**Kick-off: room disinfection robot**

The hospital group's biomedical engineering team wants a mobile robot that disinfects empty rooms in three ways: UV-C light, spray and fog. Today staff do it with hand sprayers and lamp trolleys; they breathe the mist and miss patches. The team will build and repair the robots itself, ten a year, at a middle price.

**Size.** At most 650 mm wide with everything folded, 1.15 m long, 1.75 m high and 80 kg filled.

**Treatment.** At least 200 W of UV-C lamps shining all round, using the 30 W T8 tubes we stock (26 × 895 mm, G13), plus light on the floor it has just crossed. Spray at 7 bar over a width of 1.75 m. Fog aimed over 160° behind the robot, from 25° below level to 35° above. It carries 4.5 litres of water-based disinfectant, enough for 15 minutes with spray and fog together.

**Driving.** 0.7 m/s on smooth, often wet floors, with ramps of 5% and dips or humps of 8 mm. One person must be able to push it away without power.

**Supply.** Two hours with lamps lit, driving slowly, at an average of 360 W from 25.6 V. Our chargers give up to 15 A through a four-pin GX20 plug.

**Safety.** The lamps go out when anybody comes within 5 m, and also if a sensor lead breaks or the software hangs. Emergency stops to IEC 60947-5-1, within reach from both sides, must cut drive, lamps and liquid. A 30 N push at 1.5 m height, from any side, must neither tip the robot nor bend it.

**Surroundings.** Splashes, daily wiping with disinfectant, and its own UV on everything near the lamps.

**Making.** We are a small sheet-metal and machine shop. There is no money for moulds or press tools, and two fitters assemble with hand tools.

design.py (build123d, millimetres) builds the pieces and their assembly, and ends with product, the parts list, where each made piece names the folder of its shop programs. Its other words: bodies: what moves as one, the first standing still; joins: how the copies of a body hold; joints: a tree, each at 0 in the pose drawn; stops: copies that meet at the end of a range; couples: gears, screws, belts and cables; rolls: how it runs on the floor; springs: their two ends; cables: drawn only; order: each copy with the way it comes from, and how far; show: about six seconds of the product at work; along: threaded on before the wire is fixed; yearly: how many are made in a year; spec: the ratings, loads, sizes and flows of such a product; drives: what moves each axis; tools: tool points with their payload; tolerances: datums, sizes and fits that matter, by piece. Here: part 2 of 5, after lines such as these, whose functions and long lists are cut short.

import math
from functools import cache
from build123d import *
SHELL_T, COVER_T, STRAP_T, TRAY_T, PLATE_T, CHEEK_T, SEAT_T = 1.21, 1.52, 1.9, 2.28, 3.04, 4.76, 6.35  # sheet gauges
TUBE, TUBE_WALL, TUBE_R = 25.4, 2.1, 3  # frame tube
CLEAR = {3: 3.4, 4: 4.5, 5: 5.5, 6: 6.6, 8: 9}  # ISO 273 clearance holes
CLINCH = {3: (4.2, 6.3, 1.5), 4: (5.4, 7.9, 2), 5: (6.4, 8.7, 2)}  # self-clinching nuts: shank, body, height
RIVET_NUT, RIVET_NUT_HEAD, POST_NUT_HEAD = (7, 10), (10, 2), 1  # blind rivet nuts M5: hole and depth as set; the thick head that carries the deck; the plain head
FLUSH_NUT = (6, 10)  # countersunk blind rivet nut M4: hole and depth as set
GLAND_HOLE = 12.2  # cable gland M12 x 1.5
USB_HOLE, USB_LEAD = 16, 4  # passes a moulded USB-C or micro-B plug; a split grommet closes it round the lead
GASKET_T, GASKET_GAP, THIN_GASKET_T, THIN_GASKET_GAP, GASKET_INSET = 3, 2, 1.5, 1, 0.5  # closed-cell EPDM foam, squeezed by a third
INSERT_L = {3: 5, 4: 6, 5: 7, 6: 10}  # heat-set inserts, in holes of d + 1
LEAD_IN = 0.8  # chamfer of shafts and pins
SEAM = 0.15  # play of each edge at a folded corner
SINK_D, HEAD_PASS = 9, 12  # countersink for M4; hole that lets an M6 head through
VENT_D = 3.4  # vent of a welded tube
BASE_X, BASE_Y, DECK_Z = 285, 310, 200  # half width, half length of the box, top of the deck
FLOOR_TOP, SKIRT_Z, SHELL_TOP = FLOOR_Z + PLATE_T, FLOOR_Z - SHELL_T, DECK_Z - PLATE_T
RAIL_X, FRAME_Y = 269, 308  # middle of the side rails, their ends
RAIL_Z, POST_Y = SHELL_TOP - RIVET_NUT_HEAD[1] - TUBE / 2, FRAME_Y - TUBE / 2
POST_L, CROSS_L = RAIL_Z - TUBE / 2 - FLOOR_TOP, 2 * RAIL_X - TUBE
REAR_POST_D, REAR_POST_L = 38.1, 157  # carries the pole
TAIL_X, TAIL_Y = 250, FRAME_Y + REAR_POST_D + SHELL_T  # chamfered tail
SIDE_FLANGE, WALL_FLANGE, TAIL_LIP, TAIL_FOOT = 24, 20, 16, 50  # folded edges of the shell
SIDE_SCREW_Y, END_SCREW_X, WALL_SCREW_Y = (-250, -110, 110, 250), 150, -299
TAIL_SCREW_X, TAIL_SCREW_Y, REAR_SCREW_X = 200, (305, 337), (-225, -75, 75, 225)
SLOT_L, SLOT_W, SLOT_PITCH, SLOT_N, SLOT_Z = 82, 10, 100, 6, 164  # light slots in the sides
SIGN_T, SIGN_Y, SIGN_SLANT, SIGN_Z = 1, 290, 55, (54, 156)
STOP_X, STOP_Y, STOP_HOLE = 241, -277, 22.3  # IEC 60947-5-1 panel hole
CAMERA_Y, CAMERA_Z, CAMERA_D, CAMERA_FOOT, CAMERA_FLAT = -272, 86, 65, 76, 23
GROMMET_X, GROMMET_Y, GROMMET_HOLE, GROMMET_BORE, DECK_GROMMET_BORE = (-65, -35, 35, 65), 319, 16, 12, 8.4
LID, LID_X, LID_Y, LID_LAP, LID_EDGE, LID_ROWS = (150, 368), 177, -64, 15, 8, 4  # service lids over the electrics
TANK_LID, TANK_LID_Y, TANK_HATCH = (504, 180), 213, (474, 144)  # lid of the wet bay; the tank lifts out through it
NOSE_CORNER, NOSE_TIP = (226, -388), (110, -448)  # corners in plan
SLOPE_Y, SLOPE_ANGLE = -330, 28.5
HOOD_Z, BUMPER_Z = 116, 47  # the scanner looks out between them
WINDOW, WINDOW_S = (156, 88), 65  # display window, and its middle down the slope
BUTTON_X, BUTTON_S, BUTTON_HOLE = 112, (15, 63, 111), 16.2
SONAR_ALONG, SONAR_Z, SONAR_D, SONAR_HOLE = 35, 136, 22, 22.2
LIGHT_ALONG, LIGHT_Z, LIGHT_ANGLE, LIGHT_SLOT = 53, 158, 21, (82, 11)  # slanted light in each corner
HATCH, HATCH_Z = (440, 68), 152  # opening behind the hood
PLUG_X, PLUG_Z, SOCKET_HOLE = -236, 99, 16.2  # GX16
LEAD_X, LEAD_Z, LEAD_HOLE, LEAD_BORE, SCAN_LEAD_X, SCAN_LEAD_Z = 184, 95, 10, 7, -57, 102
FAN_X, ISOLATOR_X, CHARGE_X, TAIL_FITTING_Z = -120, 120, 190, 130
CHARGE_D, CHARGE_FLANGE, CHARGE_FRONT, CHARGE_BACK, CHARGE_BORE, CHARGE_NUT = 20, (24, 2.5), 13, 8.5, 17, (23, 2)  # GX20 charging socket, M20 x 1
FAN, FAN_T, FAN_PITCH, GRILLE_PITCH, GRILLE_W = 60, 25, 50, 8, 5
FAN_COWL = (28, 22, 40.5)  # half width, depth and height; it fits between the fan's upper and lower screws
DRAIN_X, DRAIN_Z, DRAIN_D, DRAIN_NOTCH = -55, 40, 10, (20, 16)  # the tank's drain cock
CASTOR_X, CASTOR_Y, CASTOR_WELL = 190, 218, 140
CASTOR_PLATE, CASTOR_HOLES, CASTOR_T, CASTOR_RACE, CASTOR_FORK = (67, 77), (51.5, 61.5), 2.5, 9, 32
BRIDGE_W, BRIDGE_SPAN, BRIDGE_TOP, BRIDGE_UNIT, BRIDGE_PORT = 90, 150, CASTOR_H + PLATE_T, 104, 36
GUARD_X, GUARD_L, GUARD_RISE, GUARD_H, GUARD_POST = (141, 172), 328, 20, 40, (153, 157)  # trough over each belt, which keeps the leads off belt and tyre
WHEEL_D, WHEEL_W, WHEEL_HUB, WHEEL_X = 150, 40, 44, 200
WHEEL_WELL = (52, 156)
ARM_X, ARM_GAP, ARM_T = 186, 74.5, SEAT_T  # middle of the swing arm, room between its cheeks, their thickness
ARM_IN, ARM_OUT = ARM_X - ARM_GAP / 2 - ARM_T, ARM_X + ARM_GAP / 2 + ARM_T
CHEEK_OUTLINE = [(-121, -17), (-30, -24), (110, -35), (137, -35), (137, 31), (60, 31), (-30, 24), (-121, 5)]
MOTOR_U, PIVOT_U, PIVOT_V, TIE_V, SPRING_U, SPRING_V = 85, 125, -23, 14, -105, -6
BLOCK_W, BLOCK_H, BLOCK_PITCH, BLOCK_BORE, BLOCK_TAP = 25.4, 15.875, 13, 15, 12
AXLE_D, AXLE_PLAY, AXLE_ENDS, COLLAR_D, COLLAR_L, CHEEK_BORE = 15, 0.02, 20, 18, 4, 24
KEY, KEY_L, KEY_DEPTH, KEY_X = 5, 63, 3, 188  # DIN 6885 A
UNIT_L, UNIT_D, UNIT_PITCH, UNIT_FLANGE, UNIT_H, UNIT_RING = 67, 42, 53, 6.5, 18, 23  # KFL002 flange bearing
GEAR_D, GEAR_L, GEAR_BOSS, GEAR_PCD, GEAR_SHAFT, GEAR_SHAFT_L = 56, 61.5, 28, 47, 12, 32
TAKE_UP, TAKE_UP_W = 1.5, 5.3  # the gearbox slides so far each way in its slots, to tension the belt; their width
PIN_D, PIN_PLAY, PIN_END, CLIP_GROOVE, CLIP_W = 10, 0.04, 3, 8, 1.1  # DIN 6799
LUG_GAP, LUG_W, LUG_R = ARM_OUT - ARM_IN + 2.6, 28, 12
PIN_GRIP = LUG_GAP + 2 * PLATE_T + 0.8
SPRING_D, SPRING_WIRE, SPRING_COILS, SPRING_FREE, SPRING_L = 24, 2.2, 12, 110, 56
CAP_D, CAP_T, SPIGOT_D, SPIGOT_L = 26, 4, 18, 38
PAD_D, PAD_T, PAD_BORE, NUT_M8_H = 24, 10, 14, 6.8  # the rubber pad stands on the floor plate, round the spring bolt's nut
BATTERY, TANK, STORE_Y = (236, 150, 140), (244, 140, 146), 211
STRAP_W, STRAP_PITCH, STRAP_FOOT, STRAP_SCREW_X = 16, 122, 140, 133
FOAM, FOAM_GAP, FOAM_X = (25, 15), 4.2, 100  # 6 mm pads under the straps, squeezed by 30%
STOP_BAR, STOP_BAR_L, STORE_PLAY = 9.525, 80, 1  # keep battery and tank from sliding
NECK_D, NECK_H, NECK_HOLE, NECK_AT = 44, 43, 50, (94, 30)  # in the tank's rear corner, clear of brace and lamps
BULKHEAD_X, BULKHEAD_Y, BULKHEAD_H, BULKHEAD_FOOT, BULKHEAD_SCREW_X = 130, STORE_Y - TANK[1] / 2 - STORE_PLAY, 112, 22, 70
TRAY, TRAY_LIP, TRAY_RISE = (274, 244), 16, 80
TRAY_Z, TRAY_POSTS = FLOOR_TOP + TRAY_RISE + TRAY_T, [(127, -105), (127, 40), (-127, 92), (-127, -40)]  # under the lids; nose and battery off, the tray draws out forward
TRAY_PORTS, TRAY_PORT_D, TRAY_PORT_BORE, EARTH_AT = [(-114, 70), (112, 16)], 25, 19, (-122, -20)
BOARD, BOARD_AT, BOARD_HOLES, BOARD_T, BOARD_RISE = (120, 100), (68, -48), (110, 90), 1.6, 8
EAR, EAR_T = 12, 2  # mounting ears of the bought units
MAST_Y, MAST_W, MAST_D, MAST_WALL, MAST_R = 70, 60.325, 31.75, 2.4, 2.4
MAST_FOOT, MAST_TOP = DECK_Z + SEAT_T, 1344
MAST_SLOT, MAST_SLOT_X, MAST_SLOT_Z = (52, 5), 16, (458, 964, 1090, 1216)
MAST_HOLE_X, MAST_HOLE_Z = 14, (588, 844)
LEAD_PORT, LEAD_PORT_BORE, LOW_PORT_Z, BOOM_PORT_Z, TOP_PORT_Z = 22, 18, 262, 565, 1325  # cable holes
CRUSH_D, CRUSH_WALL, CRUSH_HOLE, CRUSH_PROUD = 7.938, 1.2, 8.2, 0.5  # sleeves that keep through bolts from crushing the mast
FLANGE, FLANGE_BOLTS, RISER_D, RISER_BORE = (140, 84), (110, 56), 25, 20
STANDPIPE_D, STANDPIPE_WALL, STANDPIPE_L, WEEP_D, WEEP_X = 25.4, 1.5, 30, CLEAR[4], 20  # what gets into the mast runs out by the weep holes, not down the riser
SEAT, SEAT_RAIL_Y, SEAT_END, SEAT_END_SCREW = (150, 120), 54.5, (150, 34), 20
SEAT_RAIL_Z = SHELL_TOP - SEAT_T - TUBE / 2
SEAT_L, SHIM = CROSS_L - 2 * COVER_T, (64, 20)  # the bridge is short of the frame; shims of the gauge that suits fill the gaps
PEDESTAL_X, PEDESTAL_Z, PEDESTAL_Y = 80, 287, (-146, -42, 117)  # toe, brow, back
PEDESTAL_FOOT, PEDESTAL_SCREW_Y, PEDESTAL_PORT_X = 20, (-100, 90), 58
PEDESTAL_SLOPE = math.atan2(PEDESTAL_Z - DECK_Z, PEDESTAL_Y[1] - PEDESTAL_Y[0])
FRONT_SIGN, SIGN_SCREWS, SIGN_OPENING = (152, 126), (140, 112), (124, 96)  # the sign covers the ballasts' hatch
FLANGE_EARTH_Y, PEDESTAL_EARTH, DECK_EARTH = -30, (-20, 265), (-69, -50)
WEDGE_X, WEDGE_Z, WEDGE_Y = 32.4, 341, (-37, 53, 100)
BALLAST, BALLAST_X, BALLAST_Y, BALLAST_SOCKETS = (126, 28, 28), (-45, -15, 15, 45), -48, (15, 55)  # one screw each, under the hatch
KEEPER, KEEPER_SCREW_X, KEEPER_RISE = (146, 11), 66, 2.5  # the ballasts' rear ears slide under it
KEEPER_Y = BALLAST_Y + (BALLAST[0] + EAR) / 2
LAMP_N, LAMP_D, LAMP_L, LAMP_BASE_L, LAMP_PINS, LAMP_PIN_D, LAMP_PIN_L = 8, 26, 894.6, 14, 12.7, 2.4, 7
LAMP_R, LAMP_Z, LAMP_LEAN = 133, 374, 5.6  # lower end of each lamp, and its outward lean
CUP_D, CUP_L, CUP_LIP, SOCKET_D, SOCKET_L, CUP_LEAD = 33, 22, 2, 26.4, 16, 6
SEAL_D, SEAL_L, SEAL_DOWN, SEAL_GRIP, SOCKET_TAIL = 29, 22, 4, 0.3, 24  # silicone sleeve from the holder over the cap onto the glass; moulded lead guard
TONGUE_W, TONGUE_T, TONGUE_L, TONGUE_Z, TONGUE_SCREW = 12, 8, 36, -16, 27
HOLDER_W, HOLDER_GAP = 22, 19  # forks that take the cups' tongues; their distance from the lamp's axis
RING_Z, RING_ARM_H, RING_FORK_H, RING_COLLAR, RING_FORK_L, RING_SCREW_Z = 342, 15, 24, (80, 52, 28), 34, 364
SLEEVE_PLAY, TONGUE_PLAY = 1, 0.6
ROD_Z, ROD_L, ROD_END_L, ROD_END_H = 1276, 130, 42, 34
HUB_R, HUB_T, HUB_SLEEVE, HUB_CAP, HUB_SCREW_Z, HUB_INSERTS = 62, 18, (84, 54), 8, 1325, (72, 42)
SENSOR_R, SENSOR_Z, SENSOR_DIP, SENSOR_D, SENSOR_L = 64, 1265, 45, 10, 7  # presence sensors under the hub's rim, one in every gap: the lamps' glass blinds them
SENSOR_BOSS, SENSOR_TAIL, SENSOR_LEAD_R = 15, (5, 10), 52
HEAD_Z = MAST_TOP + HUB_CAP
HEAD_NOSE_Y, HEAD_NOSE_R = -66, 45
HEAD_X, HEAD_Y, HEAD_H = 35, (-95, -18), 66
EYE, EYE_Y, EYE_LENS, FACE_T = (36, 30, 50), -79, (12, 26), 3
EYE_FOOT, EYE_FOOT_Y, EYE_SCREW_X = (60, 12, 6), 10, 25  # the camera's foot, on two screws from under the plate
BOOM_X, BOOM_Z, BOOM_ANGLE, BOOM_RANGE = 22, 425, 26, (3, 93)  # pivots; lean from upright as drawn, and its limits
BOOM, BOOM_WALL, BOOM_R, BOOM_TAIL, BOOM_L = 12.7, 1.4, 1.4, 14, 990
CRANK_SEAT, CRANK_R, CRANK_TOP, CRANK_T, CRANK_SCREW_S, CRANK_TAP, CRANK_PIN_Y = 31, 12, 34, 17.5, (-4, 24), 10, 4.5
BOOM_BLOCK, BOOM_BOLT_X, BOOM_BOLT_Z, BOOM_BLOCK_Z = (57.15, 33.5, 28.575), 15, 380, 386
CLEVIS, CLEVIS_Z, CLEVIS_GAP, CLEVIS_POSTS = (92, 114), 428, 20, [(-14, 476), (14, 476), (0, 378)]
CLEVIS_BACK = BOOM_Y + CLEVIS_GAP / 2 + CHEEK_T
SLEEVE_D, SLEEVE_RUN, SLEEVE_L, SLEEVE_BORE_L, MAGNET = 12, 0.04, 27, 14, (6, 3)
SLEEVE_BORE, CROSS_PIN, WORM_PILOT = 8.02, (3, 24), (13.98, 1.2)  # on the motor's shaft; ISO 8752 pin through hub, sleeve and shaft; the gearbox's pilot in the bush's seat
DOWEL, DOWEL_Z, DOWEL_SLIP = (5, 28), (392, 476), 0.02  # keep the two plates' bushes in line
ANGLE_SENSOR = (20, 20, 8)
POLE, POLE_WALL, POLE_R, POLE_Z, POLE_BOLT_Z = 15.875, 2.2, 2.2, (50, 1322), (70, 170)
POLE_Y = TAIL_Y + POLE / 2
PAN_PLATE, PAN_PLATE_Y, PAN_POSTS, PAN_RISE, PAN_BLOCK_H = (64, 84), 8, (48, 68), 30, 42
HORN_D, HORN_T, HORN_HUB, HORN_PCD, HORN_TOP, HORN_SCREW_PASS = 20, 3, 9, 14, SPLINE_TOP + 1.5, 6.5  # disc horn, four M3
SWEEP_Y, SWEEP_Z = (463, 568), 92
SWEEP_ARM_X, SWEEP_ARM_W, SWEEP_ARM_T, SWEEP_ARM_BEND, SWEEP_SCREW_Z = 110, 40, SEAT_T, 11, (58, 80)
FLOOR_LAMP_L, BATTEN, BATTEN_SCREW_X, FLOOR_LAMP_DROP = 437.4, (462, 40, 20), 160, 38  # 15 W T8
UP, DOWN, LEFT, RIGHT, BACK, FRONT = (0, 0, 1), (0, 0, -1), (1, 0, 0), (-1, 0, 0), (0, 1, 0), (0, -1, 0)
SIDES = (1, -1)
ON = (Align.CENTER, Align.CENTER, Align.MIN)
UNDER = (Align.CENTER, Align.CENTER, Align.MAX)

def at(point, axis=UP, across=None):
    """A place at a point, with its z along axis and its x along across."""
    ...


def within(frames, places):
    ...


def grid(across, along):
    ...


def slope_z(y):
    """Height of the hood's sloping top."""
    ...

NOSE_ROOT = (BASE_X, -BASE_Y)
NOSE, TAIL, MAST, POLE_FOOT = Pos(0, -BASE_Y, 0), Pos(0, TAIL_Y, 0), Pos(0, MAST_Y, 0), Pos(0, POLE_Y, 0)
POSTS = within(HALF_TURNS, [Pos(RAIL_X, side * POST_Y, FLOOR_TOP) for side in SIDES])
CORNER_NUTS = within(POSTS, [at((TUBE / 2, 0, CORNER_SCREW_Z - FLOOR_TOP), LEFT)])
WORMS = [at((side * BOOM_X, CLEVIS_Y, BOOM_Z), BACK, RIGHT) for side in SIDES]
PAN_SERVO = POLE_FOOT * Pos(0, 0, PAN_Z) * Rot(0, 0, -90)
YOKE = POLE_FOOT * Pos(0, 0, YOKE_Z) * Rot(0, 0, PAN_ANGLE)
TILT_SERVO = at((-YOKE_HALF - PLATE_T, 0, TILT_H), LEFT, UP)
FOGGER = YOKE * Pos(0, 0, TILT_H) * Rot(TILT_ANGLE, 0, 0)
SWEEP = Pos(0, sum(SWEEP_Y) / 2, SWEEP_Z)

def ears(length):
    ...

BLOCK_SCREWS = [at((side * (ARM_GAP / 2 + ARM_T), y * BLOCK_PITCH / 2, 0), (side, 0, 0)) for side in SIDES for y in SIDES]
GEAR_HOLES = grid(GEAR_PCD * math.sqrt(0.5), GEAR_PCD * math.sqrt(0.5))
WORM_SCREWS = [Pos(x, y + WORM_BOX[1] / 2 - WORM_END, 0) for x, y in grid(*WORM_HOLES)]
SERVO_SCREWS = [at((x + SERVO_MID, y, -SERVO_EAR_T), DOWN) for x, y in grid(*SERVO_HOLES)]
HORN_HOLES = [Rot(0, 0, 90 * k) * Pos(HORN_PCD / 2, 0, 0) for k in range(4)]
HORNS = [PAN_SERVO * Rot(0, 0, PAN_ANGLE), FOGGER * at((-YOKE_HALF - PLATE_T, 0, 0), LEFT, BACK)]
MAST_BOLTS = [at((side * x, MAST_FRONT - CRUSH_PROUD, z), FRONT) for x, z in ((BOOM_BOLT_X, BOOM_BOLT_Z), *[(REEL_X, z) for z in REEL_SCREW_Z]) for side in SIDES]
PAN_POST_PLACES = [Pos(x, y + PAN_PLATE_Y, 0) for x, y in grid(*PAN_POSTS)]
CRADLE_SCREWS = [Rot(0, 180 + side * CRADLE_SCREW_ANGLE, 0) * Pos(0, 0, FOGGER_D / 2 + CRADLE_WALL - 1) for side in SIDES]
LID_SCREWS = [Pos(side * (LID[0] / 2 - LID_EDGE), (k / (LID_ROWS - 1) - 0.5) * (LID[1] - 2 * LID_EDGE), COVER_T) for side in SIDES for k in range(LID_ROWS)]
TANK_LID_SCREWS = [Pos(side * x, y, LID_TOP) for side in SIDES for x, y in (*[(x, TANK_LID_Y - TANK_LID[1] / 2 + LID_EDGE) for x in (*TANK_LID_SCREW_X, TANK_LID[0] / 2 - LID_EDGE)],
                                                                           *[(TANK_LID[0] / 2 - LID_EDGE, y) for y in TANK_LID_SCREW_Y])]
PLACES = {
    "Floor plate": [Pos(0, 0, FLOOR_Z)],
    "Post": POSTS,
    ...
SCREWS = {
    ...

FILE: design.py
    "Deck screw": ("ISO4762", 5, 16, [Pos(side * RAIL_X, y, DECK_Z) for side in SIDES for y in SIDE_SCREW_Y]),
    "Wall screw": ("ISO4762", 5, 8, [Pos(side * END_SCREW_X, WALL_SCREW_Y, DECK_Z) for side in SIDES]),
    "Mast bolt": ("ISO4762", 6, 16, [MAST * Pos(x, y, MAST_FOOT) for x, y in grid(*FLANGE_BOLTS)]),
    "Ballast screw": ("ISO4762", 4, 8, within(PLACES["Ballast"], ears(BALLAST[0])[1:])),
    "Keeper screw": ("ISO4762", 4, 14, within(PLACES["Keeper spacer"], [Pos(0, 0, KEEPER_RISE + PLATE_T)])),
    "Pedestal screw": ("ISO7380", 4, 8, [Pos(side * (PEDESTAL_X + PEDESTAL_FOOT - 8), y, DECK_Z + COVER_T) for side in SIDES for y in PEDESTAL_SCREW_Y]),
    "Sign screw": ("ISO7380", 3, 8, within(PLACES["Front sign"], [Pos(x, y, FACE_T) for x, y in grid(*SIGN_SCREWS)])),
    "Ring screw": ("ISO7380", 4, 20, [at((side * MAST_SLOT_X, MAST_Y - RING_COLLAR[1] / 2, RING_SCREW_Z), FRONT) for side in SIDES]),
    "Cup screw": ("ISO7380", 4, 14, within(PLACES["Cup insert"], [Pos(0, 0, TONGUE_T)])),
    "Hub screw": ("ISO7380", 4, 20, [at((side * MAST_SLOT_X, MAST_Y + HUB_SLEEVE[1] / 2, HUB_SCREW_Z), BACK) for side in SIDES]),
    "Head screw": ("ISO7380", 4, 8, within(PLACES["Head insert"], [Pos(0, 0, PLATE_T)])),
    "Head camera screw": ("ISO7380", 4, 8, [at((side * EYE_SCREW_X, EYE_Y + EYE_FOOT_Y, HEAD_Z), DOWN) for side in SIDES]),
    "Worm screw": ("ISO10642", 4, 10, within(WORMS, [place * Pos(0, 0, CHEEK_T) for place in WORM_SCREWS])),
    "Clevis screw": ("ISO4762", 4, 12, [at((x, CLEVIS_BACK, z), BACK) for x, z in CLEVIS_POSTS]),
    "Clevis bolt": ("ISO4762", 4, 70, MAST_BOLTS[:2]),
    "Sensor screw": ("ISO4762", 4, 6, within(PLACES["Angle sensor"], ears(ANGLE_SENSOR[0]))),
    "Boom screw": ("ISO7380", 4, 20, within(PLACES["Boom"], [at((BOOM / 2, 0, s), LEFT) for s in CRANK_SCREW_S])),
    "Balancer screw": ("ISO7380", 4, 40, MAST_BOLTS[2:]),
    "Pole bolt": ("ISO4762", 5, 30, [at((0, POLE_Y + POLE / 2, z), BACK) for z in POLE_BOLT_Z]),
    "Pan screw": ("ISO4762", 4, 50, within(PLACES["Pan block"], [place * Pos(0, 0, PAN_BLOCK_H) for place in PAN_POST_PLACES])),
    "Pan servo screw": ("ISO4762", 3, 8, within([PAN_SERVO], SERVO_SCREWS)),
    "Tilt servo screw": ("ISO4762", 3, 6, within([YOKE * TILT_SERVO], SERVO_SCREWS)),
    "Horn screw": ("ISO7380", 3, 6, within(HORNS, [Pos(0, 0, HORN_TOP)])),
    "Yoke screw": ("ISO4762", 3, 40, within([YOKE * Pos(0, 0, PLATE_T)], HORN_HOLES)),
    "Tilt horn screw": ("ISO7380", 3, 8, within([HORNS[1] * Pos(0, 0, HORN_TOP + 4.5)], HORN_HOLES[::2])),
    "Cradle screw": ("ISO7380", 4, 10, within([FOGGER], CRADLE_SCREWS)),
    "Arm screw": ("ISO7380", 5, 14, [at((side * SWEEP_ARM_X, y, SKIRT_Z - SWEEP_ARM_T), DOWN) for side in SIDES for y in TAIL_SCREW_Y]),
    "Hood screw": ("ISO7380", 4, 12, [at((side * SWEEP_ARM_X, SWEEP_Y[0] - SWEEP_ARM_T, z), FRONT) for side in SIDES for z in SWEEP_SCREW_Z]),
    "Batten screw": ("ISO7380", 4, 8, [SWEEP * Pos(side * BATTEN_SCREW_X, 0, 0) for side in SIDES]),
}
PLACES |= {name: screw[3] for name, screw in SCREWS.items()}


def behind(grip, *names):
    """Where nuts lie on these screws or studs, beyond what they clamp."""
    return [place * at((0, 0, -grip), DOWN) for name in names for place in PLACES[name]]


# Clinch nuts, wherever the sheet is too thin for a thread: thread, the piece that they are pressed into, places
NUTS = {
    "Floor nut": (5, "Floor plate", behind(PLATE_T, "Tray post") + behind(PLATE_T, "Earth screw")[:1] + behind(SHELL_T + PLATE_T, "Skirt screw", "Nose screw", "Tail screw")
                  + behind(SWEEP_ARM_T + SHELL_T + PLATE_T, "Arm screw")),
    "Bay nut": (4, "Floor plate", behind(EAR_T + PLATE_T, "Inverter screw") + behind(TRAY_T + PLATE_T, "Bulkhead screw") + behind(STRAP_T + PLATE_T, "Strap screw")),
    "Bridge nut": (4, "Castor bridge", within(PLACES["Castor bridge"], [Rot(0, 0, 90) * ear * at((0, 0, -EAR_T - PLATE_T), DOWN) for ear in ears(BRIDGE_UNIT)])),
    "Tray nut": (4, "Tray", behind(EAR_T + TRAY_T, "Tray unit screw")),
    "Board nut": (3, "Tray", behind(TRAY_T, "Board post")),
    "Wall nut": (5, "Front wall", behind(PLATE_T + SHELL_T, "Wall screw")),
    "Deck nut": (4, "Deck", behind(EAR_T + PLATE_T, "Ballast screw") + behind(COVER_T + PLATE_T, "Pedestal screw") + behind(COVER_T + GASKET_GAP + PLATE_T, "Lid screw")),
    "Sign nut": (3, "Pedestal", behind(FACE_T + THIN_GASKET_GAP + COVER_T, "Sign screw")),
    "Pan nut": (4, "Pole plate", behind(PLATE_T, "Pan post")),
    "Hood nut": (4, "Lamp hood", behind(SWEEP_ARM_T + SHELL_T, "Hood screw")),
}
PLACES |= {name: nut[2] for name, nut in NUTS.items()}


def seen_from(piece, *names):
    """The places of these copies in the coordinates of a piece."""
    back = PLACES[piece][0].inverse()
    return [back * place for name in names for place in PLACES[name]]


# ---------------------------------------------------------------- features

def drill(places, d, depth):
    """Holes along each place's z, reaching depth to either side of it."""
    with Locations(*places):
        Hole(d / 2, depth)


def clinch_holes(piece):
    """The holes for a piece's clinch nuts."""
    for name, (d, host, places) in NUTS.items():
        if host == piece:
            drill(seen_from(piece, name)[:len(places) // len(PLACES[piece])], CLINCH[d][0], PLATE_T + 0.5)


def tube(plane, width, depth, wall, radius, length, both=False):
    """Rectangular tube along the plane's normal."""
    with BuildSketch(plane) as section:
        RectangleRounded(width, depth, radius)
        if radius > wall:
            RectangleRounded(width - 2 * wall, depth - 2 * wall, radius - wall, mode=Mode.SUBTRACT)
        else:
            Rectangle(width - 2 * wall, depth - 2 * wall, mode=Mode.SUBTRACT)
    extrude(section.sketch, amount=length / 2 if both else length, both=both)


def turned(*profile):
    """A solid of revolution about z from (radius, z) corners."""
    with BuildSketch(Plane.XZ) as half:
        Polygon(*profile, align=None)
    revolve(half.sketch, Axis.Z)


def window(place, length, width, radius, depth):
    """A round-cornered opening through a wall; with half the width as its radius, a slot."""
    with BuildSketch(Plane(place)) as opening:
        if 2 * radius < width:
            RectangleRounded(length, width, radius)
        else:
            SlotOverall(length, width)
    extrude(opening.sketch, amount=depth, both=True, mode=Mode.SUBTRACT)


def sides_of(corners):
    return list(zip(corners, corners[1:] + corners[:1]))


def normal_of(corners):
    return sum((a.cross(b) for a, b in sides_of(corners)), Vector()).normalized()


def meets(a, b, c, d):
    """Whether the edges a-b and c-d share a stretch."""
    way = (d - c).normalized()
    ends = sorted((p - c).dot(way) for p in (a, b))
    return all((p - c).cross(way).length < 1e-4 for p in (a, b)) and min(ends[1], (d - c).length) - max(ends[0], 0) > 1


def folded(t, outside, base, *flanges, radius=None, corner=0, relief=0):
    """Folded sheet, t thick. Each facet lists the sharp corners of the sheet's outside; a flange hangs by its first edge on an earlier facet.
    Bends get their radius and end short by the relief, other edges that meet get a seam, and free corners of the flanges are rounded."""
    radius = radius or t
    facets = [[Vector(p) for p in base]]
    if normal_of(facets[0]).dot(Vector(outside)) < 0:
        facets[0].reverse()
    setbacks, bends = [[0] * len(base)], []
    for flange in flanges:
        flange = [Vector(p) for p in flange]
        c, d = next(edge for facet in facets for edge in sides_of(facet) if meets(*flange[:2], *edge))
        if (flange[1] - flange[0]).dot(d - c) > 0:
            flange = [flange[1], flange[0], *flange[:1:-1]]
        setbacks.append([0] * len(flange))
        for i, (a, b) in enumerate(sides_of(flange)):
            for k, j, c, d in [(k, j, *edge) for k, facet in enumerate(facets) for j, edge in enumerate(sides_of(facet)) if meets(a, b, *edge)]:
                axis = normal_of(facets[k]).cross(normal_of(flange))
                convex, angle = axis.dot(d - c) > 0, normal_of(facets[k]).get_angle(normal_of(flange))
                lean = math.tan(math.radians(angle / 2))
                setbacks[k][j] = setbacks[-1][i] = (radius + t * convex) * lean if i == 0 else t * lean + SEAM
                if i == 0:
                    bends.append((k, j, len(facets), axis, angle, convex))
        facets.append(flange)
    flats = []
    for facet, back in zip(facets, setbacks):
        normal = normal_of(facet)
        inward = [normal.cross(b - a).normalized() for a, b in sides_of(facet)]
        flat = []
        for i, point in enumerate(facet):
            m, n, cos = inward[i - 1], inward[i], inward[i - 1].dot(inward[i])
            flat.append(point + (m * (back[i - 1] - back[i] * cos) + n * (back[i] - back[i - 1] * cos)) / (1 - cos * cos))
        flats.append(flat)
    for k, (facet, flat, back) in enumerate(zip(facets, flats, setbacks)):
        for parent, j, _, axis, angle, convex in [bend for bend in bends if bend[2] == k]:
            (c, d), normal = sides_of(flats[parent])[j], normal_of(facets[parent])
            way = (d - c).normalized()
            a, b = c + way * max((flat[1] - c).dot(way), relief), c + way * min((flat[0] - c).dot(way), (d - c).length - relief)
            edge = Face(Wire.make_polygon([a, b, b - normal * t, a - normal * t]))
            revolve(edge, Axis(a - normal * (radius + t if convex else -radius), axis), angle)
        plane = Plane(flat[0], x_dir=flat[1] - flat[0], z_dir=normal_of(facet))
        points = [plane.to_local_coords(p) for p in flat]
        with BuildSketch(plane) as sketch:
            Polygon(*[(p.X, p.Y) for p in points], align=None)
            free = [p for i, p in enumerate(points) if not back[i] and not back[i - 1]]
            if corner and free:
                fillet([v for v in sketch.vertices() if any((Vector(v) - p).length < 1e-3 for p in free)], corner)
        extrude(sketch.sketch, amount=-t)


def bent_strip(t, outside, profile, along, width, **options):
    """A strip of one width, folded to a profile of its outside; the first leg faces outside."""
    half = Vector(along) * (width / 2)
    legs = [(Vector(a), Vector(b)) for a, b in zip(profile, profile[1:])]
    folded(t, outside, *[[a - half, a + half, b + half, b - half] for a, b in legs], **options)


def plan_outline(inset):
    """The base in plan, without its nose."""
    left = [(BASE_X - inset, -BASE_Y + inset), (BASE_X - inset, BASE_Y - inset / 2), (TAIL_X - inset / 2, TAIL_Y - inset)]
    return left + [(-x, y) for x, y in reversed(left)]


def mirrored(corners):
    return [(-x, y, z) for x, y, z in corners]


# ---------------------------------------------------------------- frame

@cache
def make_floor_plate():
    with BuildPart() as plate:
        with BuildSketch() as blank:
            Polygon(*plan_outline(2.5), align=None)
            fillet(blank.vertices(), 2)
            with GridLocations(2 * CASTOR_X, 2 * CASTOR_Y, 2, 2):
                Circle(CASTOR_WELL / 2, mode=Mode.SUBTRACT)
            with GridLocations(2 * WHEEL_X, 0, 2, 1):
                RectangleRounded(*WHEEL_WELL, 8, mode=Mode.SUBTRACT)
            with GridLocations(0, 2 * STORE_Y, 1, 2):
                RectangleRounded(TANK[0] - 66, TANK[1] - 50, 12, mode=Mode.SUBTRACT)  # drains the tank's bay, airs the battery's
            with Locations((DRAIN_X, TAIL_Y - 2.5)):
                RectangleRounded(*DRAIN_NOTCH, 3, mode=Mode.SUBTRACT)  # clears the drain cock's nut
        extrude(amount=PLATE_T)
        drill(seen_from("Floor plate", "Spring bolt"), CLEAR[8], 10)
        clinch_holes("Floor plate")
    return plate.part


@cache
def make_post():
    with BuildPart() as post:
        tube(Plane.XY, TUBE, TUBE, TUBE_WALL, TUBE_R, POST_L)
        drill([at((0, TUBE / 2, POST_L / 2), BACK)], VENT_D, 4)
        drill([POSTS[0].inverse() * CORNER_NUTS[0]], RIVET_NUT[0], 4)
    return post.part


@cache
def make_side_rail():
    with BuildPart() as rail:
        tube(Plane.XZ, TUBE, TUBE, TUBE_WALL, TUBE_R, 2 * FRAME_Y, both=True)
        drill([Pos(0, y, TUBE / 2) for y in SIDE_SCREW_Y], RIVET_NUT[0], 4)
        seat = [end * (MAST_Y + side * SEAT_END_SCREW) for end in SIDES for side in SIDES]  # both ways, so one rail serves either side
        drill([at((-TUBE / 2, y, 0), LEFT) for y in seat], CLEAR[6], 4)
        drill([at((TUBE / 2, y, 0), LEFT) for y in seat], HEAD_PASS, 4)  # the heads pass here
    return rail.part


@cache
def make_rear_rail():
    with BuildPart() as rail:
        tube(Plane.YZ, TUBE, TUBE, TUBE_WALL, TUBE_R, CROSS_L, both=True)
        drill([Pos(x, 0, TUBE / 2) for x in REAR_SCREW_X], RIVET_NUT[0], 4)
    return rail.part


@cache
def make_rear_post():
    with BuildPart() as post:
        tube(Plane.XY, TUBE, REAR_POST_D, TUBE_WALL, TUBE_R, REAR_POST_L)
        drill([at((0, REAR_POST_D / 2, z - FLOOR_TOP), BACK) for z in POLE_BOLT_Z], RIVET_NUT[0], 5)
    return post.part


@cache
def make_castor_bridge():
    y, z = BRIDGE_SPAN / 2, FLOOR_TOP - BRIDGE_TOP
    with BuildPart() as bridge:
        bent_strip(PLATE_T, FRONT, [(0, -y, z), (0, -y, 0), (0, y, 0), (0, y, z)], LEFT, BRIDGE_W)
        drill(grid(*reversed(CASTOR_HOLES)), CLEAR[6], 5)
        drill([at((0, 0, z / 2), BACK)], BRIDGE_PORT, BRIDGE_SPAN)  # lightens the legs
        clinch_holes("Castor bridge")
        drill(grid(2 * (CASTOR_X - GUARD_POST[0]), 2 * (CASTOR_Y - GUARD_POST[1])), 4, 5)  # for the guard's post: one bridge serves all four corners
    return bridge.part


@cache
def make_pivot_bracket():
    x, pin_z = LUG_GAP / 2 + PLATE_T, WHEEL_D / 2 + PIVOT_V - FLOOR_TOP
    with BuildPart() as bracket:
        bent_strip(PLATE_T, RIGHT, [(-x, 0, pin_z + LUG_R), (-x, 0, 0), (x, 0, 0), (x, 0, pin_z + LUG_R)], BACK, LUG_W, corner=8)
        drill([at((0, 0, pin_z), LEFT)], PIN_D, LUG_GAP)
    return bracket.part


@cache
def make_stop_bar():
    with BuildPart() as bar:
        Box(STOP_BAR_L, STOP_BAR, STOP_BAR, align=ON)
    return bar.part


@cache
def make_seat_rail():
    with BuildPart() as rail:
        tube(Plane.YZ, TUBE, TUBE, TUBE_WALL, TUBE_R, SEAT_L - 2 * SEAT_T, both=True)
        drill([Pos(0, 0, -TUBE / 2)], VENT_D, 4)
    return rail.part


@cache
def make_seat_end():
    with BuildPart() as end:
        with BuildSketch():
            RectangleRounded(*SEAT_END, 3)
        extrude(amount=SEAT_T)
        drill([(side * SEAT_END_SCREW, RAIL_Z - SEAT_RAIL_Z) for side in SIDES], 6, 10)
    return end.part


@cache
def make_seat_shim():
    with BuildPart() as shim:
        with BuildSketch():
            RectangleRounded(*SHIM, 2)
        extrude(amount=COVER_T)
        drill([(side * SEAT_END_SCREW, 0) for side in SIDES], CLEAR[6], 3)
    return shim.part


@cache
def make_mast_seat():
    with BuildPart() as seat:
        with BuildSketch():
            RectangleRounded(*SEAT, 6)
            Circle(RISER_D / 2, mode=Mode.SUBTRACT)
        extrude(amount=SEAT_T)
        drill(grid(*FLANGE_BOLTS), 6, 10)
        drill([(side * KEEPER_SCREW_X, KEEPER_Y - MAST_Y) for side in SIDES], 4, 10)
    return seat.part


# ---------------------------------------------------------------- drive module

@cache
def make_arm_cheek():
    with BuildPart() as cheek:
        with BuildSketch() as blank:
            Polygon(*CHEEK_OUTLINE, align=None)
            fillet(blank.vertices(), 6)
            Circle(CHEEK_BORE / 2, mode=Mode.SUBTRACT)
            with Locations((MOTOR_U, 0)):
                SlotCenterToCenter(2 * TAKE_UP, GEAR_BOSS + 0.3, mode=Mode.SUBTRACT)
                with Locations(GEAR_HOLES):
                    SlotCenterToCenter(2 * TAKE_UP, TAKE_UP_W, mode=Mode.SUBTRACT)
        extrude(amount=ARM_T)
        drill([(SPRING_U + side * BLOCK_PITCH / 2, SPRING_V) for side in SIDES] + [(PIVOT_U, TIE_V + side * BLOCK_PITCH / 2) for side in SIDES], CLEAR[5], 10)
        drill([(side * UNIT_PITCH / 2, 0) for side in SIDES], 6, 10)
        drill([(PIVOT_U, PIVOT_V)], PIN_D + 2, 10)  # H7 seat of the bush
    return cheek.part


@cache
def make_arm_block():
    with BuildPart() as block:
        Box(ARM_GAP, BLOCK_W, BLOCK_H)
        Hole(BLOCK_BORE / 2)  # the spring's bolt swings in it
        drill([place * Pos(0, 0, -ARM_T) for place in BLOCK_SCREWS], 5, BLOCK_TAP)
    return block.part


def axle_profile():
    """Radius and place of the axle's corners, from its inner end outward."""
    end, r, collar = (ARM_OUT - ARM_IN) / 2 + AXLE_ENDS, (AXLE_D - AXLE_PLAY) / 2, WHEEL_X + WHEEL_HUB / 2 - ARM_X
    return [(r - LEAD_IN, -end), (r, LEAD_IN - end), (r, collar), (COLLAR_D / 2, collar), (COLLAR_D / 2, collar + COLLAR_L), (r, collar + COLLAR_L), (r, end - LEAD_IN), (r - LEAD_IN, end)]


@cache
def make_axle():
    profile = axle_profile()
    with BuildPart() as axle:
        turned((0, profile[0][1]), *profile, (0, profile[-1][1]))
        window(at((AXLE_D / 2, 0, KEY_X - ARM_X), LEFT, UP), KEY_L, KEY, KEY / 2, KEY_DEPTH)
    return axle.part


@cache
def make_pivot_pin():
    end, r = PIN_GRIP / 2 + CLIP_W + PIN_END, (PIN_D - PIN_PLAY) / 2
    half = [(r, PIN_GRIP / 2), (CLIP_GROOVE / 2, PIN_GRIP / 2), (CLIP_GROOVE / 2, end - PIN_END), (r, end - PIN_END), (r, end - LEAD_IN), (r - LEAD_IN, end), (0, end)]
    with BuildPart() as pin:
        turned(*[(x, -z) for x, z in reversed(half)], *half)
    return pin.part


@cache
def make_spring_cap():
    bore, r = CLEAR[8] / 2, SPIGOT_D / 2
    with BuildPart() as cap:
        turned((bore, -SPIGOT_L), (r - LEAD_IN, -SPIGOT_L), (r, LEAD_IN - SPIGOT_L), (r, 0), (CAP_D / 2, 0), (CAP_D / 2, CAP_T), (bore, CAP_T))
    return cap.part


@cache
def make_arm_spring():
    with BuildPart() as spring:
        Cylinder(SPRING_D / 2, SPRING_L, align=ON)
        Hole(SPRING_D / 2 - SPRING_WIRE)
    return spring.part


@cache
def make_stop_pad():
    with BuildPart() as pad:
        Cylinder(PAD_D / 2, PAD_T, align=ON)
        Hole(PAD_BORE / 2)  # grips the nut's corners
    return pad.part


@cache
def make_drive_guard():
    with BuildPart() as guard:
        bent_strip(COVER_T, DOWN, [(GUARD_X[0], 0, 0), (GUARD_X[1], 0, 0), (GUARD_X[1], 0, GUARD_H)], BACK, GUARD_L, corner=4)
        drill([(GUARD_POST[0], side * GUARD_POST[1]) for side in SIDES], CLEAR[4], 5)
    return guard.part


# ---------------------------------------------------------------- inside of the base

@cache
def make_tray():
    x = TRAY[0] / 2
    with BuildPart() as tray:
        bent_strip(TRAY_T, RIGHT, [(-x, 0, TRAY_LIP), (-x, 0, 0), (x, 0, 0), (x, 0, TRAY_LIP)], BACK, TRAY[1], corner=4)
        drill(TRAY_POSTS, CLEAR[5], 5)
        drill(TRAY_PORTS, TRAY_PORT_D, 5)
        clinch_holes("Tray")
    return tray.part


@cache
def make_board():
    with BuildPart() as board:
        with BuildSketch():
            RectangleRounded(*BOARD, 3)
        extrude(amount=BOARD_T)
        drill(grid(*BOARD_HOLES), 3.2, 5)
    return board.part


@cache
def make_bulkhead():
    with BuildPart() as wall:
        bent_strip(TRAY_T, BACK, [(0, 0, BULKHEAD_H), (0, 0, 0), (0, -BULKHEAD_FOOT, 0)], LEFT, 2 * BULKHEAD_X, corner=5)
        drill(seen_from("Bulkhead", "Bulkhead screw"), CLEAR[4], 5)
    return wall.part

def strap(size):
    """A hat-shaped strap over a case."""
    x, z = size[0] / 2 + STORE_PLAY + STRAP_T, size[2] + FOAM_GAP + STRAP_T
    half = [(STRAP_FOOT, 0, STRAP_T), (x, 0, STRAP_T), (x, 0, z)]
    with BuildPart() as hat:
        bent_strip(STRAP_T, UP, half + mirrored(half)[::-1], BACK, STRAP_W, corner=3)
        drill([(side * STRAP_SCREW_X, 0) for side in SIDES], CLEAR[4], 5)
    return hat.part


@cache
def make_battery_strap():
    return strap(BATTERY)


@cache
def make_tank_strap():
    return strap(TANK)


# ---------------------------------------------------------------- shell

@cache
def make_side_panel():
    with BuildPart() as panel:
        bent_strip(SHELL_T, UP, [(-SIDE_FLANGE, 0, SHELL_TOP), (0, 0, SHELL_TOP), (0, 0, SKIRT_Z), (-SIDE_FLANGE, 0, SKIRT_Z)], BACK, 2 * (BASE_Y - SHELL_T - 0.2), corner=3)
        for k in range(SLOT_N):
            window(at((0, (k - (SLOT_N - 1) / 2) * SLOT_PITCH, SLOT_Z), LEFT, BACK), SLOT_L, SLOT_W, 2, 3)
        drill([(RAIL_X - BASE_X, y, SKIRT_Z) for y in SIDE_SCREW_Y], CLEAR[5], 3)
        drill(seen_from("Side panel", "Corner screw")[:2], CLEAR[5], 3)
        notch = RIVET_NUT_HEAD[0] + 1
        for y in SIDE_SCREW_Y:  # open inward, so that the panel slides out from under the deck
            window(Pos(RAIL_X - BASE_X - notch / 2, y, SHELL_TOP), 2 * notch, notch, notch / 2, 3)
    return panel.part


@cache
def make_side_sign():
    with BuildPart() as sign:
        with BuildSketch():
            Polygon((-SIGN_Y, SIGN_Z[0]), (SIGN_Y - SIGN_SLANT, SIGN_Z[0]), (SIGN_Y, SIGN_Z[1]), (SIGN_SLANT - SIGN_Y, SIGN_Z[1]), align=None)
        extrude(amount=SIGN_T)
    return sign.part


@cache
def make_front_wall():
    x = CROSS_L / 2 - 2
    with BuildPart() as wall:
        folded(SHELL_T, FRONT, [(-BASE_X, 0, SKIRT_Z), (BASE_X, 0, SKIRT_Z), (BASE_X, 0, SHELL_TOP), (-BASE_X, 0, SHELL_TOP)],
               *[[(-reach, 0, z), (reach, 0, z), (reach, WALL_FLANGE, z), (-reach, WALL_FLANGE, z)] for reach, z in ((x, SKIRT_Z), (STOP_X - 20, SHELL_TOP))], corner=3)
        window(at((0, 0, HATCH_Z), FRONT, LEFT), *HATCH, 8, 3)
        drill([at((side * LEAD_X, 0, LEAD_Z), FRONT) for side in SIDES], LEAD_HOLE, 3)
        drill(seen_from("Front wall", "Scanner grommet"), USB_HOLE, 3)
        drill([at((PLUG_X, 0, PLUG_Z), FRONT)], SOCKET_HOLE, 3)
        clinch_holes("Front wall")
        drill(seen_from("Front wall", "Nose screw"), CLEAR[5], 3)
    return wall.part


def nose_point(corner, z):
    return (corner[0], corner[1] + BASE_Y, z)


def heel_of(root):
    """Where a slanted cheek ends, so that its inner edge meets the front wall."""
    run = Vector(NOSE_CORNER) - Vector(NOSE_ROOT)
    return tuple(Vector(root) + run.normalized() * SHELL_T * run.X / run.Y)


@cache
def make_nose_hood():
    share = (SLOPE_Y - NOSE_ROOT[1]) / (NOSE_CORNER[1] - NOSE_ROOT[1])
    brow = nose_point((NOSE_ROOT[0] + share * (NOSE_CORNER[0] - NOSE_ROOT[0]), SLOPE_Y), SHELL_TOP)
    root, corner, tip = nose_point(NOSE_ROOT, SHELL_TOP), nose_point(NOSE_CORNER, slope_z(NOSE_CORNER[1])), nose_point(NOSE_TIP, slope_z(NOSE_TIP[1]))
    low_root, low_corner, low_tip = (nose_point(point, HOOD_Z) for point in (NOSE_ROOT, NOSE_CORNER, NOSE_TIP))
    cheek, chamfered = [brow, corner, low_corner, heel_of(low_root), heel_of(root)], [corner, tip, low_tip, low_corner]
    with BuildPart() as hood:
        folded(SHELL_T, UP, [brow, corner, tip, *mirrored([tip, corner, brow])],
               [brow, *mirrored([brow, root]), root], [tip, *mirrored([tip, low_tip]), low_tip], chamfered, mirrored(chamfered), cheek, mirrored(cheek), relief=SHELL_T)
        window(seen_from("Nose hood", "Display")[0], *WINDOW, 1, 3)
        drill(seen_from("Nose hood", "Push button"), BUTTON_HOLE, 3)
        drill(seen_from("Nose hood", "Sonar")[:2], SONAR_HOLE, 2)
        for place in seen_from("Nose hood", "Corner light"):
            window(place, *LIGHT_SLOT, 3, 2)
    return hood.part


@cache
def make_bumper():
    left = [nose_point(point, BUMPER_Z) for point in (NOSE_ROOT, NOSE_CORNER, NOSE_TIP)]
    rim = left + mirrored(left)[::-1]
    skirt = [heel_of(left[0]), *rim[1:-1], *mirrored([heel_of(left[0])])]
    with BuildPart() as bumper:
        folded(SHELL_T, UP, rim, *[[a, b, (*b[:2], SKIRT_Z), (*a[:2], SKIRT_Z)] for a, b in zip(skirt, skirt[1:])], relief=SHELL_T)
        drill(seen_from("Bumper", "Scanner screw"), CLEAR[3], 3)
    return bumper.part


@cache
def make_tail_wall():
    y = BASE_Y - TAIL_Y
    wing = [(TAIL_X, 0, SKIRT_Z), (TAIL_X, 0, SHELL_TOP), (BASE_X, y, SHELL_TOP), (BASE_X, y, SKIRT_Z)]
    x = TAIL_X - 3
    with BuildPart() as wall:
        folded(SHELL_T, BACK, [*wing[:2], *mirrored(wing[1::-1])], wing, mirrored(wing),
               *[[(-x, 0, z), (x, 0, z), (x, -reach, z), (-x, -reach, z)] for reach, z in ((TAIL_FOOT, SKIRT_Z), (TAIL_LIP, SHELL_TOP))], corner=2)
        for k in range(-2, 3):  # grille of the fan
            window(at((FAN_X, 0, TAIL_FITTING_Z + k * GRILLE_PITCH), BACK, LEFT), FAN_PITCH - 4 * abs(k), GRILLE_W, GRILLE_W / 2, 3)
        drill(seen_from("Tail wall", "Fan screw"), CLEAR[4], 3)
        drill(seen_from("Tail wall", "Isolator"), STOP_HOLE, 3)
        drill(seen_from("Tail wall", "Charge socket"), CHARGE_D + 0.2, 3)
        drill(seen_from("Tail wall", "Cable gland")[:2] + seen_from("Tail wall", "Release knob"), GLAND_HOLE, 3)
        drill(seen_from("Tail wall", "Drain cock"), DRAIN_D + 0.2, 3)
        drill(seen_from("Tail wall", "Earth stud")[2:], 4, 3)
        drill([at((0, 0, z), BACK) for z in POLE_BOLT_Z], RIVET_NUT_HEAD[0] + 1, 3)
        drill(seen_from("Tail wall", "Tail screw", "Arm screw"), CLEAR[5], 9)
    return wall.part


@cache
def make_fan_cowl():
    x, depth, height = FAN_COWL
    side = [(x, 0, height), (x, depth, height), (x, depth, 0), (x, 0, 0)]
    with BuildPart() as cowl:
        folded(SHELL_T, UP, [*side[:2], *mirrored(side[1::-1])], side, mirrored(side), [side[1], *mirrored(side[1:3]), side[2]])
    return cowl.part


@cache
def make_deck():
    with BuildPart() as deck:
        with BuildSketch() as blank:
            Polygon(*plan_outline(0.3), align=None)
            fillet(blank.vertices(), 2)
            with Locations((0, STORE_Y)):
                RectangleRounded(*TANK_HATCH, 12, mode=Mode.SUBTRACT)
            with Locations((0, MAST_Y)):
                Circle(RISER_D / 2 + 3, mode=Mode.SUBTRACT)  # clears the grommet's lip
            with Locations([(side * LID_X, LID_Y) for side in SIDES]):
                RectangleRounded(*(size - 2 * LID_LAP for size in LID), 12, mode=Mode.SUBTRACT)
        extrude(amount=PLATE_T)
        drill(seen_from("Deck", "Stop button"), STOP_HOLE, 5)
        drill(seen_from("Deck", "Deck grommet"), GROMMET_HOLE, 5)
        drill(seen_from("Deck", "Camera grommet"), USB_HOLE, 5)
        drill(seen_from("Deck", "Deck screw", "Wall screw", "Tank lid screw"), CLEAR[5], 8)
        drill(seen_from("Deck", "Keeper spacer"), CLEAR[4], 5)
        drill([DECK_EARTH], 4, 5)
        drill([(0, CAMERA_Y)] + seen_from("Deck", "Mast bolt"), CLEAR[6], 12)
        clinch_holes("Deck")
    return deck.part


@cache
def make_deck_lid():
    with BuildPart() as lid:
        with BuildSketch():
            RectangleRounded(*LID, 8)
        extrude(amount=COVER_T)
        drill(LID_SCREWS, CLEAR[4], 3)
    return lid.part


def gasket(outside, opening, middle, radii, t):
    """A frame of foam, drawn at its free thickness; it ends just inside its cover's edge."""
    with BuildSketch() as frame:
        RectangleRounded(*(size - 2 * GASKET_INSET for size in outside), radii[0] - GASKET_INSET)
        with Locations((0, middle)):
            RectangleRounded(*opening, radii[1], mode=Mode.SUBTRACT)
    extrude(frame.sketch, amount=t)


@cache
def make_lid_gasket():
    with BuildPart() as seal:
        gasket(LID, [size - 2 * LID_LAP for size in LID], 0, (8, 12), GASKET_T)
        drill(LID_SCREWS, CLEAR[4], 5)
    return seal.part


def tank_lid_holes(piece):
    drill(seen_from(piece, "Lid screw")[-len(TANK_LID_SCREWS):], CLEAR[4], 5)
    drill(seen_from(piece, "Tank lid screw"), CLEAR[5], 5)


@cache
def make_tank_lid():
    with BuildPart() as lid:
        with BuildSketch():
            RectangleRounded(*TANK_LID, 8)
        extrude(amount=COVER_T)
        drill(seen_from("Tank lid", "Neck grommet"), NECK_HOLE, 3)
        tank_lid_holes("Tank lid")
    return lid.part


@cache
def make_tank_lid_gasket():
    with BuildPart() as seal:
        gasket(TANK_LID, TANK_HATCH, STORE_Y - TANK_LID_Y, (8, 12), GASKET_T)
        tank_lid_holes("Tank lid gasket")
    return seal.part


# ---------------------------------------------------------------- mast

@cache
def make_mast_flange():
    with BuildPart() as flange:
        with BuildSketch():
            RectangleRounded(*FLANGE, 6)
            Circle(STANDPIPE_D / 2 + 0.1, mode=Mode.SUBTRACT)
        extrude(amount=SEAT_T)
        drill(grid(*FLANGE_BOLTS), CLEAR[6], 10)
        drill([(0, FLANGE_EARTH_Y)], 5, 10)
    return flange.part


@cache
def make_standpipe():  # filled with sealing putty round the leads once they are laid
    with BuildPart() as pipe:
        Cylinder(STANDPIPE_D / 2, STANDPIPE_L, align=ON)
        Hole(STANDPIPE_D / 2 - STANDPIPE_WALL)
    return pipe.part


@cache
def make_mast():
    def on_wall(way, z, *xs):
        return [at((x, way * MAST_D / 2, z - MAST_FOOT), (0, way, 0), UP) for x in xs]

    with BuildPart() as mast:
        tube(Plane.XY, MAST_W, MAST_D, MAST_WALL, MAST_R, MAST_TOP - MAST_FOOT)
        for z in MAST_SLOT_Z:
            for place in on_wall(-1, z, -MAST_SLOT_X, MAST_SLOT_X):
                window(place, *MAST_SLOT, MAST_SLOT[1] / 2, 4)
        drill([place for z in MAST_HOLE_Z for place in on_wall(-1, z, -MAST_HOLE_X, MAST_HOLE_X)], CLEAR[4], 4)
        drill(seen_from("Mast", "Crush sleeve"), CLEAR[4], MAST_D + 1)
        drill(seen_from("Mast", "Crush sleeve"), CRUSH_HOLE, 4)
        with Locations(*seen_from("Mast", "Mast nut")):
            CounterSinkHole(FLUSH_NUT[0] / 2, SINK_D / 2, 4, counter_sink_angle=90)
        drill(seen_from("Mast", "Mast grommet"), LEAD_PORT, 4)
        drill([at((0, 0, TOP_PORT_Z - MAST_FOOT), LEFT)], LEAD_PORT, MAST_W)
        drill(on_wall(1, MAST_FOOT + 8, -WEEP_X, WEEP_X), WEEP_D, 4)
    return mast.part


@cache
def make_crush_sleeve():
    with BuildPart() as sleeve:
        Cylinder(CRUSH_D / 2, MAST_D - MAST_WALL + CRUSH_PROUD, align=UNDER)
        Hole(CRUSH_D / 2 - CRUSH_WALL)
    return sleeve.part


@cache
def make_pedestal():
    (toe, brow, back), x, z = PEDESTAL_Y, PEDESTAL_X, PEDESTAL_Z - DECK_Z
    heel = toe + COVER_T / math.tan(PEDESTAL_SLOPE)
    side = [(x, brow, z), (x, back, z), (x, back, COVER_T), (x, heel, COVER_T)]
    foot = [(x, toe + PEDESTAL_FOOT, COVER_T), (x, back - 4, COVER_T), (x + PEDESTAL_FOOT, back - 4, COVER_T), (x + PEDESTAL_FOOT, toe + PEDESTAL_FOOT, COVER_T)]
    with BuildPart() as pedestal:
        folded(COVER_T, UP, [*side[:2], *mirrored(side[1::-1])], side, mirrored(side), foot, mirrored(foot),
               [side[0], *mirrored([side[0], side[3]]), side[3]], [side[1], *mirrored(side[1:3]), side[2]], corner=3)
        window(Pos(0, MAST_Y, z), MAST_W + 2 * SLEEVE_PLAY, MAST_D + 2 * SLEEVE_PLAY, 2, 3)
        window(seen_from("Pedestal", "Sign gasket")[0], *SIGN_OPENING, 8, 3)
        clinch_holes("Pedestal")
        drill(seen_from("Pedestal", "Earth stud")[:1], 4, 3)
        drill(seen_from("Pedestal", "Pedestal plug"), HEAD_PASS, 3)  # a long key reaches the mast's bolts, and the tower lifts off whole
        drill(seen_from("Pedestal", "Pedestal grommet"), GROMMET_HOLE, 3)
        drill(seen_from("Pedestal", "Pedestal screw"), CLEAR[4], 3)
    return pedestal.part


@cache
def make_wedge():
    (toe, brow, back), z = WEDGE_Y, WEDGE_Z - PEDESTAL_Z
    side = [(WEDGE_X, toe, COVER_T), (WEDGE_X, brow, z), (WEDGE_X, back, z), (WEDGE_X, back, 0), (WEDGE_X, toe + 8, 0)]
    with BuildPart() as wedge:
        folded(COVER_T, UP, [*side[:2], *mirrored(side[1::-1])], side, mirrored(side))
    return wedge.part


@cache
def make_front_sign():
    with BuildPart() as sign:
        with BuildSketch():
            RectangleRounded(*FRONT_SIGN, 2)
        extrude(amount=FACE_T)
        drill(grid(*SIGN_SCREWS), CLEAR[3], 5)
    return sign.part


@cache
def make_sign_gasket():
    with BuildPart() as seal:
        gasket(FRONT_SIGN, SIGN_OPENING, 0, (2, 8), THIN_GASKET_T)
        drill(grid(*SIGN_SCREWS), CLEAR[3], 5)
    return seal.part


@cache
def make_ballast_keeper():
    with BuildPart() as keeper:
        with BuildSketch():
            RectangleRounded(*KEEPER, 2)
        extrude(amount=PLATE_T)
        drill([(side * KEEPER_SCREW_X, 0) for side in SIDES], CLEAR[4], 5)
    return keeper.part


def insert_holes(places, d):
    """Seats of heat-set inserts, with room under them for the screw's tip."""
    drill(places, d + 1, INSERT_L[d] + 1.5)


def tongue_seat(seat):
    """The groove in which a cup's tongue lies, and the insert under it."""
    with Locations(seat):
        Box(2 * (TONGUE_L - TONGUE_SCREW + 0.5), TONGUE_W + TONGUE_PLAY, 4 * TONGUE_T, align=ON, mode=Mode.SUBTRACT)
    insert_holes([seat], 4)


@cache
def make_lamp_ring():
    reach = LAMP_R - HOLDER_GAP - 3
    with BuildPart() as ring:
        with BuildSketch():
            with PolarLocations(reach / 2, LAMP_N):
                Rectangle(reach, HOLDER_W)
        extrude(amount=RING_ARM_H)
        with BuildSketch():
            with PolarLocations(reach - RING_FORK_L / 2, LAMP_N):
                Rectangle(RING_FORK_L, HOLDER_W)
        extrude(amount=RING_FORK_H)
        with BuildSketch():
            RectangleRounded(*RING_COLLAR[:2], 6)
        extrude(amount=RING_COLLAR[2])
        window(Pos(0, SLEEVE_PLAY / 2), MAST_W + SLEEVE_PLAY, MAST_D + SLEEVE_PLAY, 2, 2 * RING_COLLAR[2])  # the screws draw its front wall onto the mast
        for seat in seen_from("Lamp ring", "Cup insert")[:LAMP_N]:
            tongue_seat(seat)
        drill(seen_from("Lamp ring", "Ring screw"), CLEAR[4], 12)
    return ring.part


@cache
def make_lamp_cup():
    r, bore, mouth = CUP_D / 2, SOCKET_D / 2 + 0.2, SEAL_D / 2 + 0.2
    with BuildPart() as cup:
        with BuildSketch(Plane.XY.offset(TONGUE_Z - TONGUE_T / 2)):
            with Locations((-(TONGUE_L + bore + 1) / 2, 0)):
                RectangleRounded(TONGUE_L - bore - 1, TONGUE_W, 2)
        extrude(amount=TONGUE_T)
        turned((CUP_LEAD / 2, -CUP_L), (r - 2, -CUP_L), (r, 2 - CUP_L), (r, CUP_LIP), (mouth + 0.4, CUP_LIP), (mouth, CUP_LIP - 0.4), (mouth, -SEAL_DOWN - 0.5), (bore, -SEAL_DOWN - 0.5),
               (bore, -SOCKET_L), (bore - 3, -SOCKET_L), (bore - 3, 3 - CUP_L), (CUP_LEAD / 2, 3 - CUP_L))
        drill([(-TONGUE_SCREW, 0, TONGUE_Z)], CLEAR[4], TONGUE_T)
    return cup.part


@cache
def make_rod_end():
    with BuildPart() as end:
        with BuildSketch(Plane.XZ):
            Polygon((0, -8), (ROD_END_L / 2, -ROD_END_H / 2), (ROD_END_L, -ROD_END_H / 2), (ROD_END_L, ROD_END_H / 3), (0, ROD_END_H / 2), align=None)
        extrude(amount=HOLDER_W / 2, both=True)
        chamfer(end.edges(), 1)
        tongue_seat(seen_from("Rod end", "Cup insert")[LAMP_N])
        drill([at((0, 0, 0), LEFT)], 7, INSERT_L[6] + 8)
    return end.part


@cache
def make_top_hub():
    with BuildPart() as hub:
        with BuildSketch():
            RegularPolygon(HUB_R, LAMP_N, major_radius=False, rotation=180 / LAMP_N)
        extrude(amount=HUB_T / 2, both=True)
        chamfer(hub.edges(), 1)
        with BuildSketch():
            RectangleRounded(*HUB_SLEEVE, 4)
        extrude(amount=HEAD_Z - ROD_Z)
        window(Pos(0, -SLEEVE_PLAY / 2), MAST_W + SLEEVE_PLAY, MAST_D + SLEEVE_PLAY, 2, MAST_TOP - ROD_Z)  # the screws draw its back wall onto the mast
        Hole(USB_HOLE / 2 + 2)  # clears the grommet's lip
        drill(seen_from("Top hub", "Hub insert"), 7, INSERT_L[6] + 9)
        insert_holes(seen_from("Top hub", "Head insert"), 4)
        drill(seen_from("Top hub", "Hub screw"), CLEAR[4], 12)
        drill([at((0, 0, TOP_PORT_Z - ROD_Z), LEFT)], LEAD_PORT_BORE, HUB_R)  # narrower than the mast's holes: the hub keeps the leads off their edges
        with Locations(*seen_from("Top hub", "Presence sensor")):
            Cylinder(SENSOR_BOSS / 2, SENSOR_TAIL[1] + 2, align=UNDER)
            Hole(SENSOR_D / 2 + 0.2, SENSOR_L)
            Hole(SENSOR_TAIL[0] / 2 + 0.3, SENSOR_TAIL[1] + 8)
        with Locations((0, 0, HUB_T / 2)):
            with PolarLocations(SENSOR_LEAD_R, LAMP_N, 180 / LAMP_N):
                Hole(3.5, HUB_T / 2 + 1)  # the sensors' leads come up here
    return hub.part


@cache
def make_head_plate():
    nose, back = HEAD_NOSE_Y - MAST_Y, HUB_SLEEVE[1] / 2
    with BuildPart() as plate:
        with BuildSketch() as blank:
            Polygon((-HEAD_NOSE_R, nose), (HEAD_NOSE_R, nose), (HEAD_NOSE_R, back), (-HEAD_NOSE_R, back), align=None)
            fillet(blank.vertices().group_by(Axis.Y)[-1], 5)
            with Locations((0, nose)):
                Circle(HEAD_NOSE_R)
            Circle(USB_HOLE / 2, mode=Mode.SUBTRACT)
        extrude(amount=PLATE_T)
        drill(seen_from("Head plate", "Head screw", "Head camera screw"), CLEAR[4], 5)
    return plate.part


@cache
def make_head_hood():
    depth = HEAD_Y[1] - HEAD_Y[0]
    side = [(HEAD_X, 0, HEAD_H), (HEAD_X, depth, HEAD_H), (HEAD_X, depth, 0), (HEAD_X, 0, 0)]
    with BuildPart() as hood:
        folded(COVER_T, UP, [*side[:2], *mirrored(side[1::-1])], side, mirrored(side), [side[1], *mirrored(side[1:3]), side[2]])
        drill([at((0, depth, EYE[2] / 2), BACK)], USB_HOLE, 3)
    return hood.part


@cache
def make_head_face():
    with BuildPart() as face:
        with BuildSketch():
            with Locations((0, HEAD_H / 2)):
                RectangleRounded(2 * HEAD_X, HEAD_H, 2)
            with Locations((0, EYE[2] / 2 + 2)):
                RectangleRounded(EYE[0] - 2, EYE[2] - 6, 2, mode=Mode.SUBTRACT)
        extrude(amount=FACE_T)
    return face.part


# ---------------------------------------------------------------- booms

@cache
def make_boom_block():
    with BuildPart() as block:
        Box(BOOM_BLOCK[0], BOOM_BLOCK[2], BOOM_BLOCK[1], align=ON)
        drill(seen_from("Boom block", "Clevis bolt"), CLEAR[4], 80)
    return block.part


def clevis_blank():
    with BuildSketch() as blank:
        RectangleRounded(*CLEVIS, 8)
        with Locations([(side * BOOM_X, BOOM_Z - CLEVIS_Z) for side in SIDES]):
            Circle(SLEEVE_D / 2 + 1, mode=Mode.SUBTRACT)  # H7 seats of the bushes
    return blank.sketch


@cache
def make_motor_plate():
    with BuildPart() as plate:
        extrude(clevis_blank(), amount=CHEEK_T)
        with Locations(*seen_from("Motor plate", "Worm screw")):
            CounterSinkHole(CLEAR[4] / 2, SINK_D / 2, counter_sink_angle=90)
        drill(seen_from("Motor plate", "Clevis post"), 4, 8)
        drill(seen_from("Motor plate", "Clevis bolt"), 4, 80)
        drill(seen_from("Motor plate", "Clevis dowel"), DOWEL[0], 8)
    return plate.part


@cache
def make_outer_plate():
    with BuildPart() as plate:
        extrude(clevis_blank(), amount=CHEEK_T)
        drill(seen_from("Outer plate", "Clevis screw"), CLEAR[4], 8)
        drill(seen_from("Outer plate", "Sensor screw"), 4, 8)
        drill(seen_from("Outer plate", "Clevis dowel"), DOWEL[0] + DOWEL_SLIP, 2 * CLEVIS_GAP)
    return plate.part


@cache
def make_boom_shaft():
    r, bore, pocket = (SLEEVE_D - SLEEVE_RUN) / 2, SLEEVE_BORE / 2, MAGNET[0] / 2 + 0.05
    with BuildPart() as shaft:
        turned((bore, 0), (r - 0.5, 0), (r, 0.5), (r, SLEEVE_L - 0.5), (r - 0.5, SLEEVE_L), (pocket, SLEEVE_L), (pocket, SLEEVE_L - MAGNET[1]),
               (0, SLEEVE_L - MAGNET[1]), (0, SLEEVE_BORE_L + 2), (bore, SLEEVE_BORE_L + 2))
        drill(seen_from("Boom shaft", "Hub pin")[:1], *CROSS_PIN)
    return shaft.part


def crank_outline():
    """The boom hub seen along its pivot: a round boss that widens to the boom's seat."""
    with BuildSketch() as outline:
        Polygon((-CRANK_R, -CRANK_R), (CRANK_SEAT, -CRANK_R), (CRANK_SEAT, CRANK_TOP), (CRANK_SEAT - CRANK_TAP - 6, CRANK_TOP), (-CRANK_R, CRANK_R / 2), align=None)
        fillet(outline.vertices().group_by(Axis.X)[0], 8)
        fillet(outline.vertices().group_by(Axis.Y)[-1], 2)
        fillet(outline.vertices().sort_by(Axis.Y)[:2].sort_by(Axis.X)[-1], 2)
    return outline.sketch
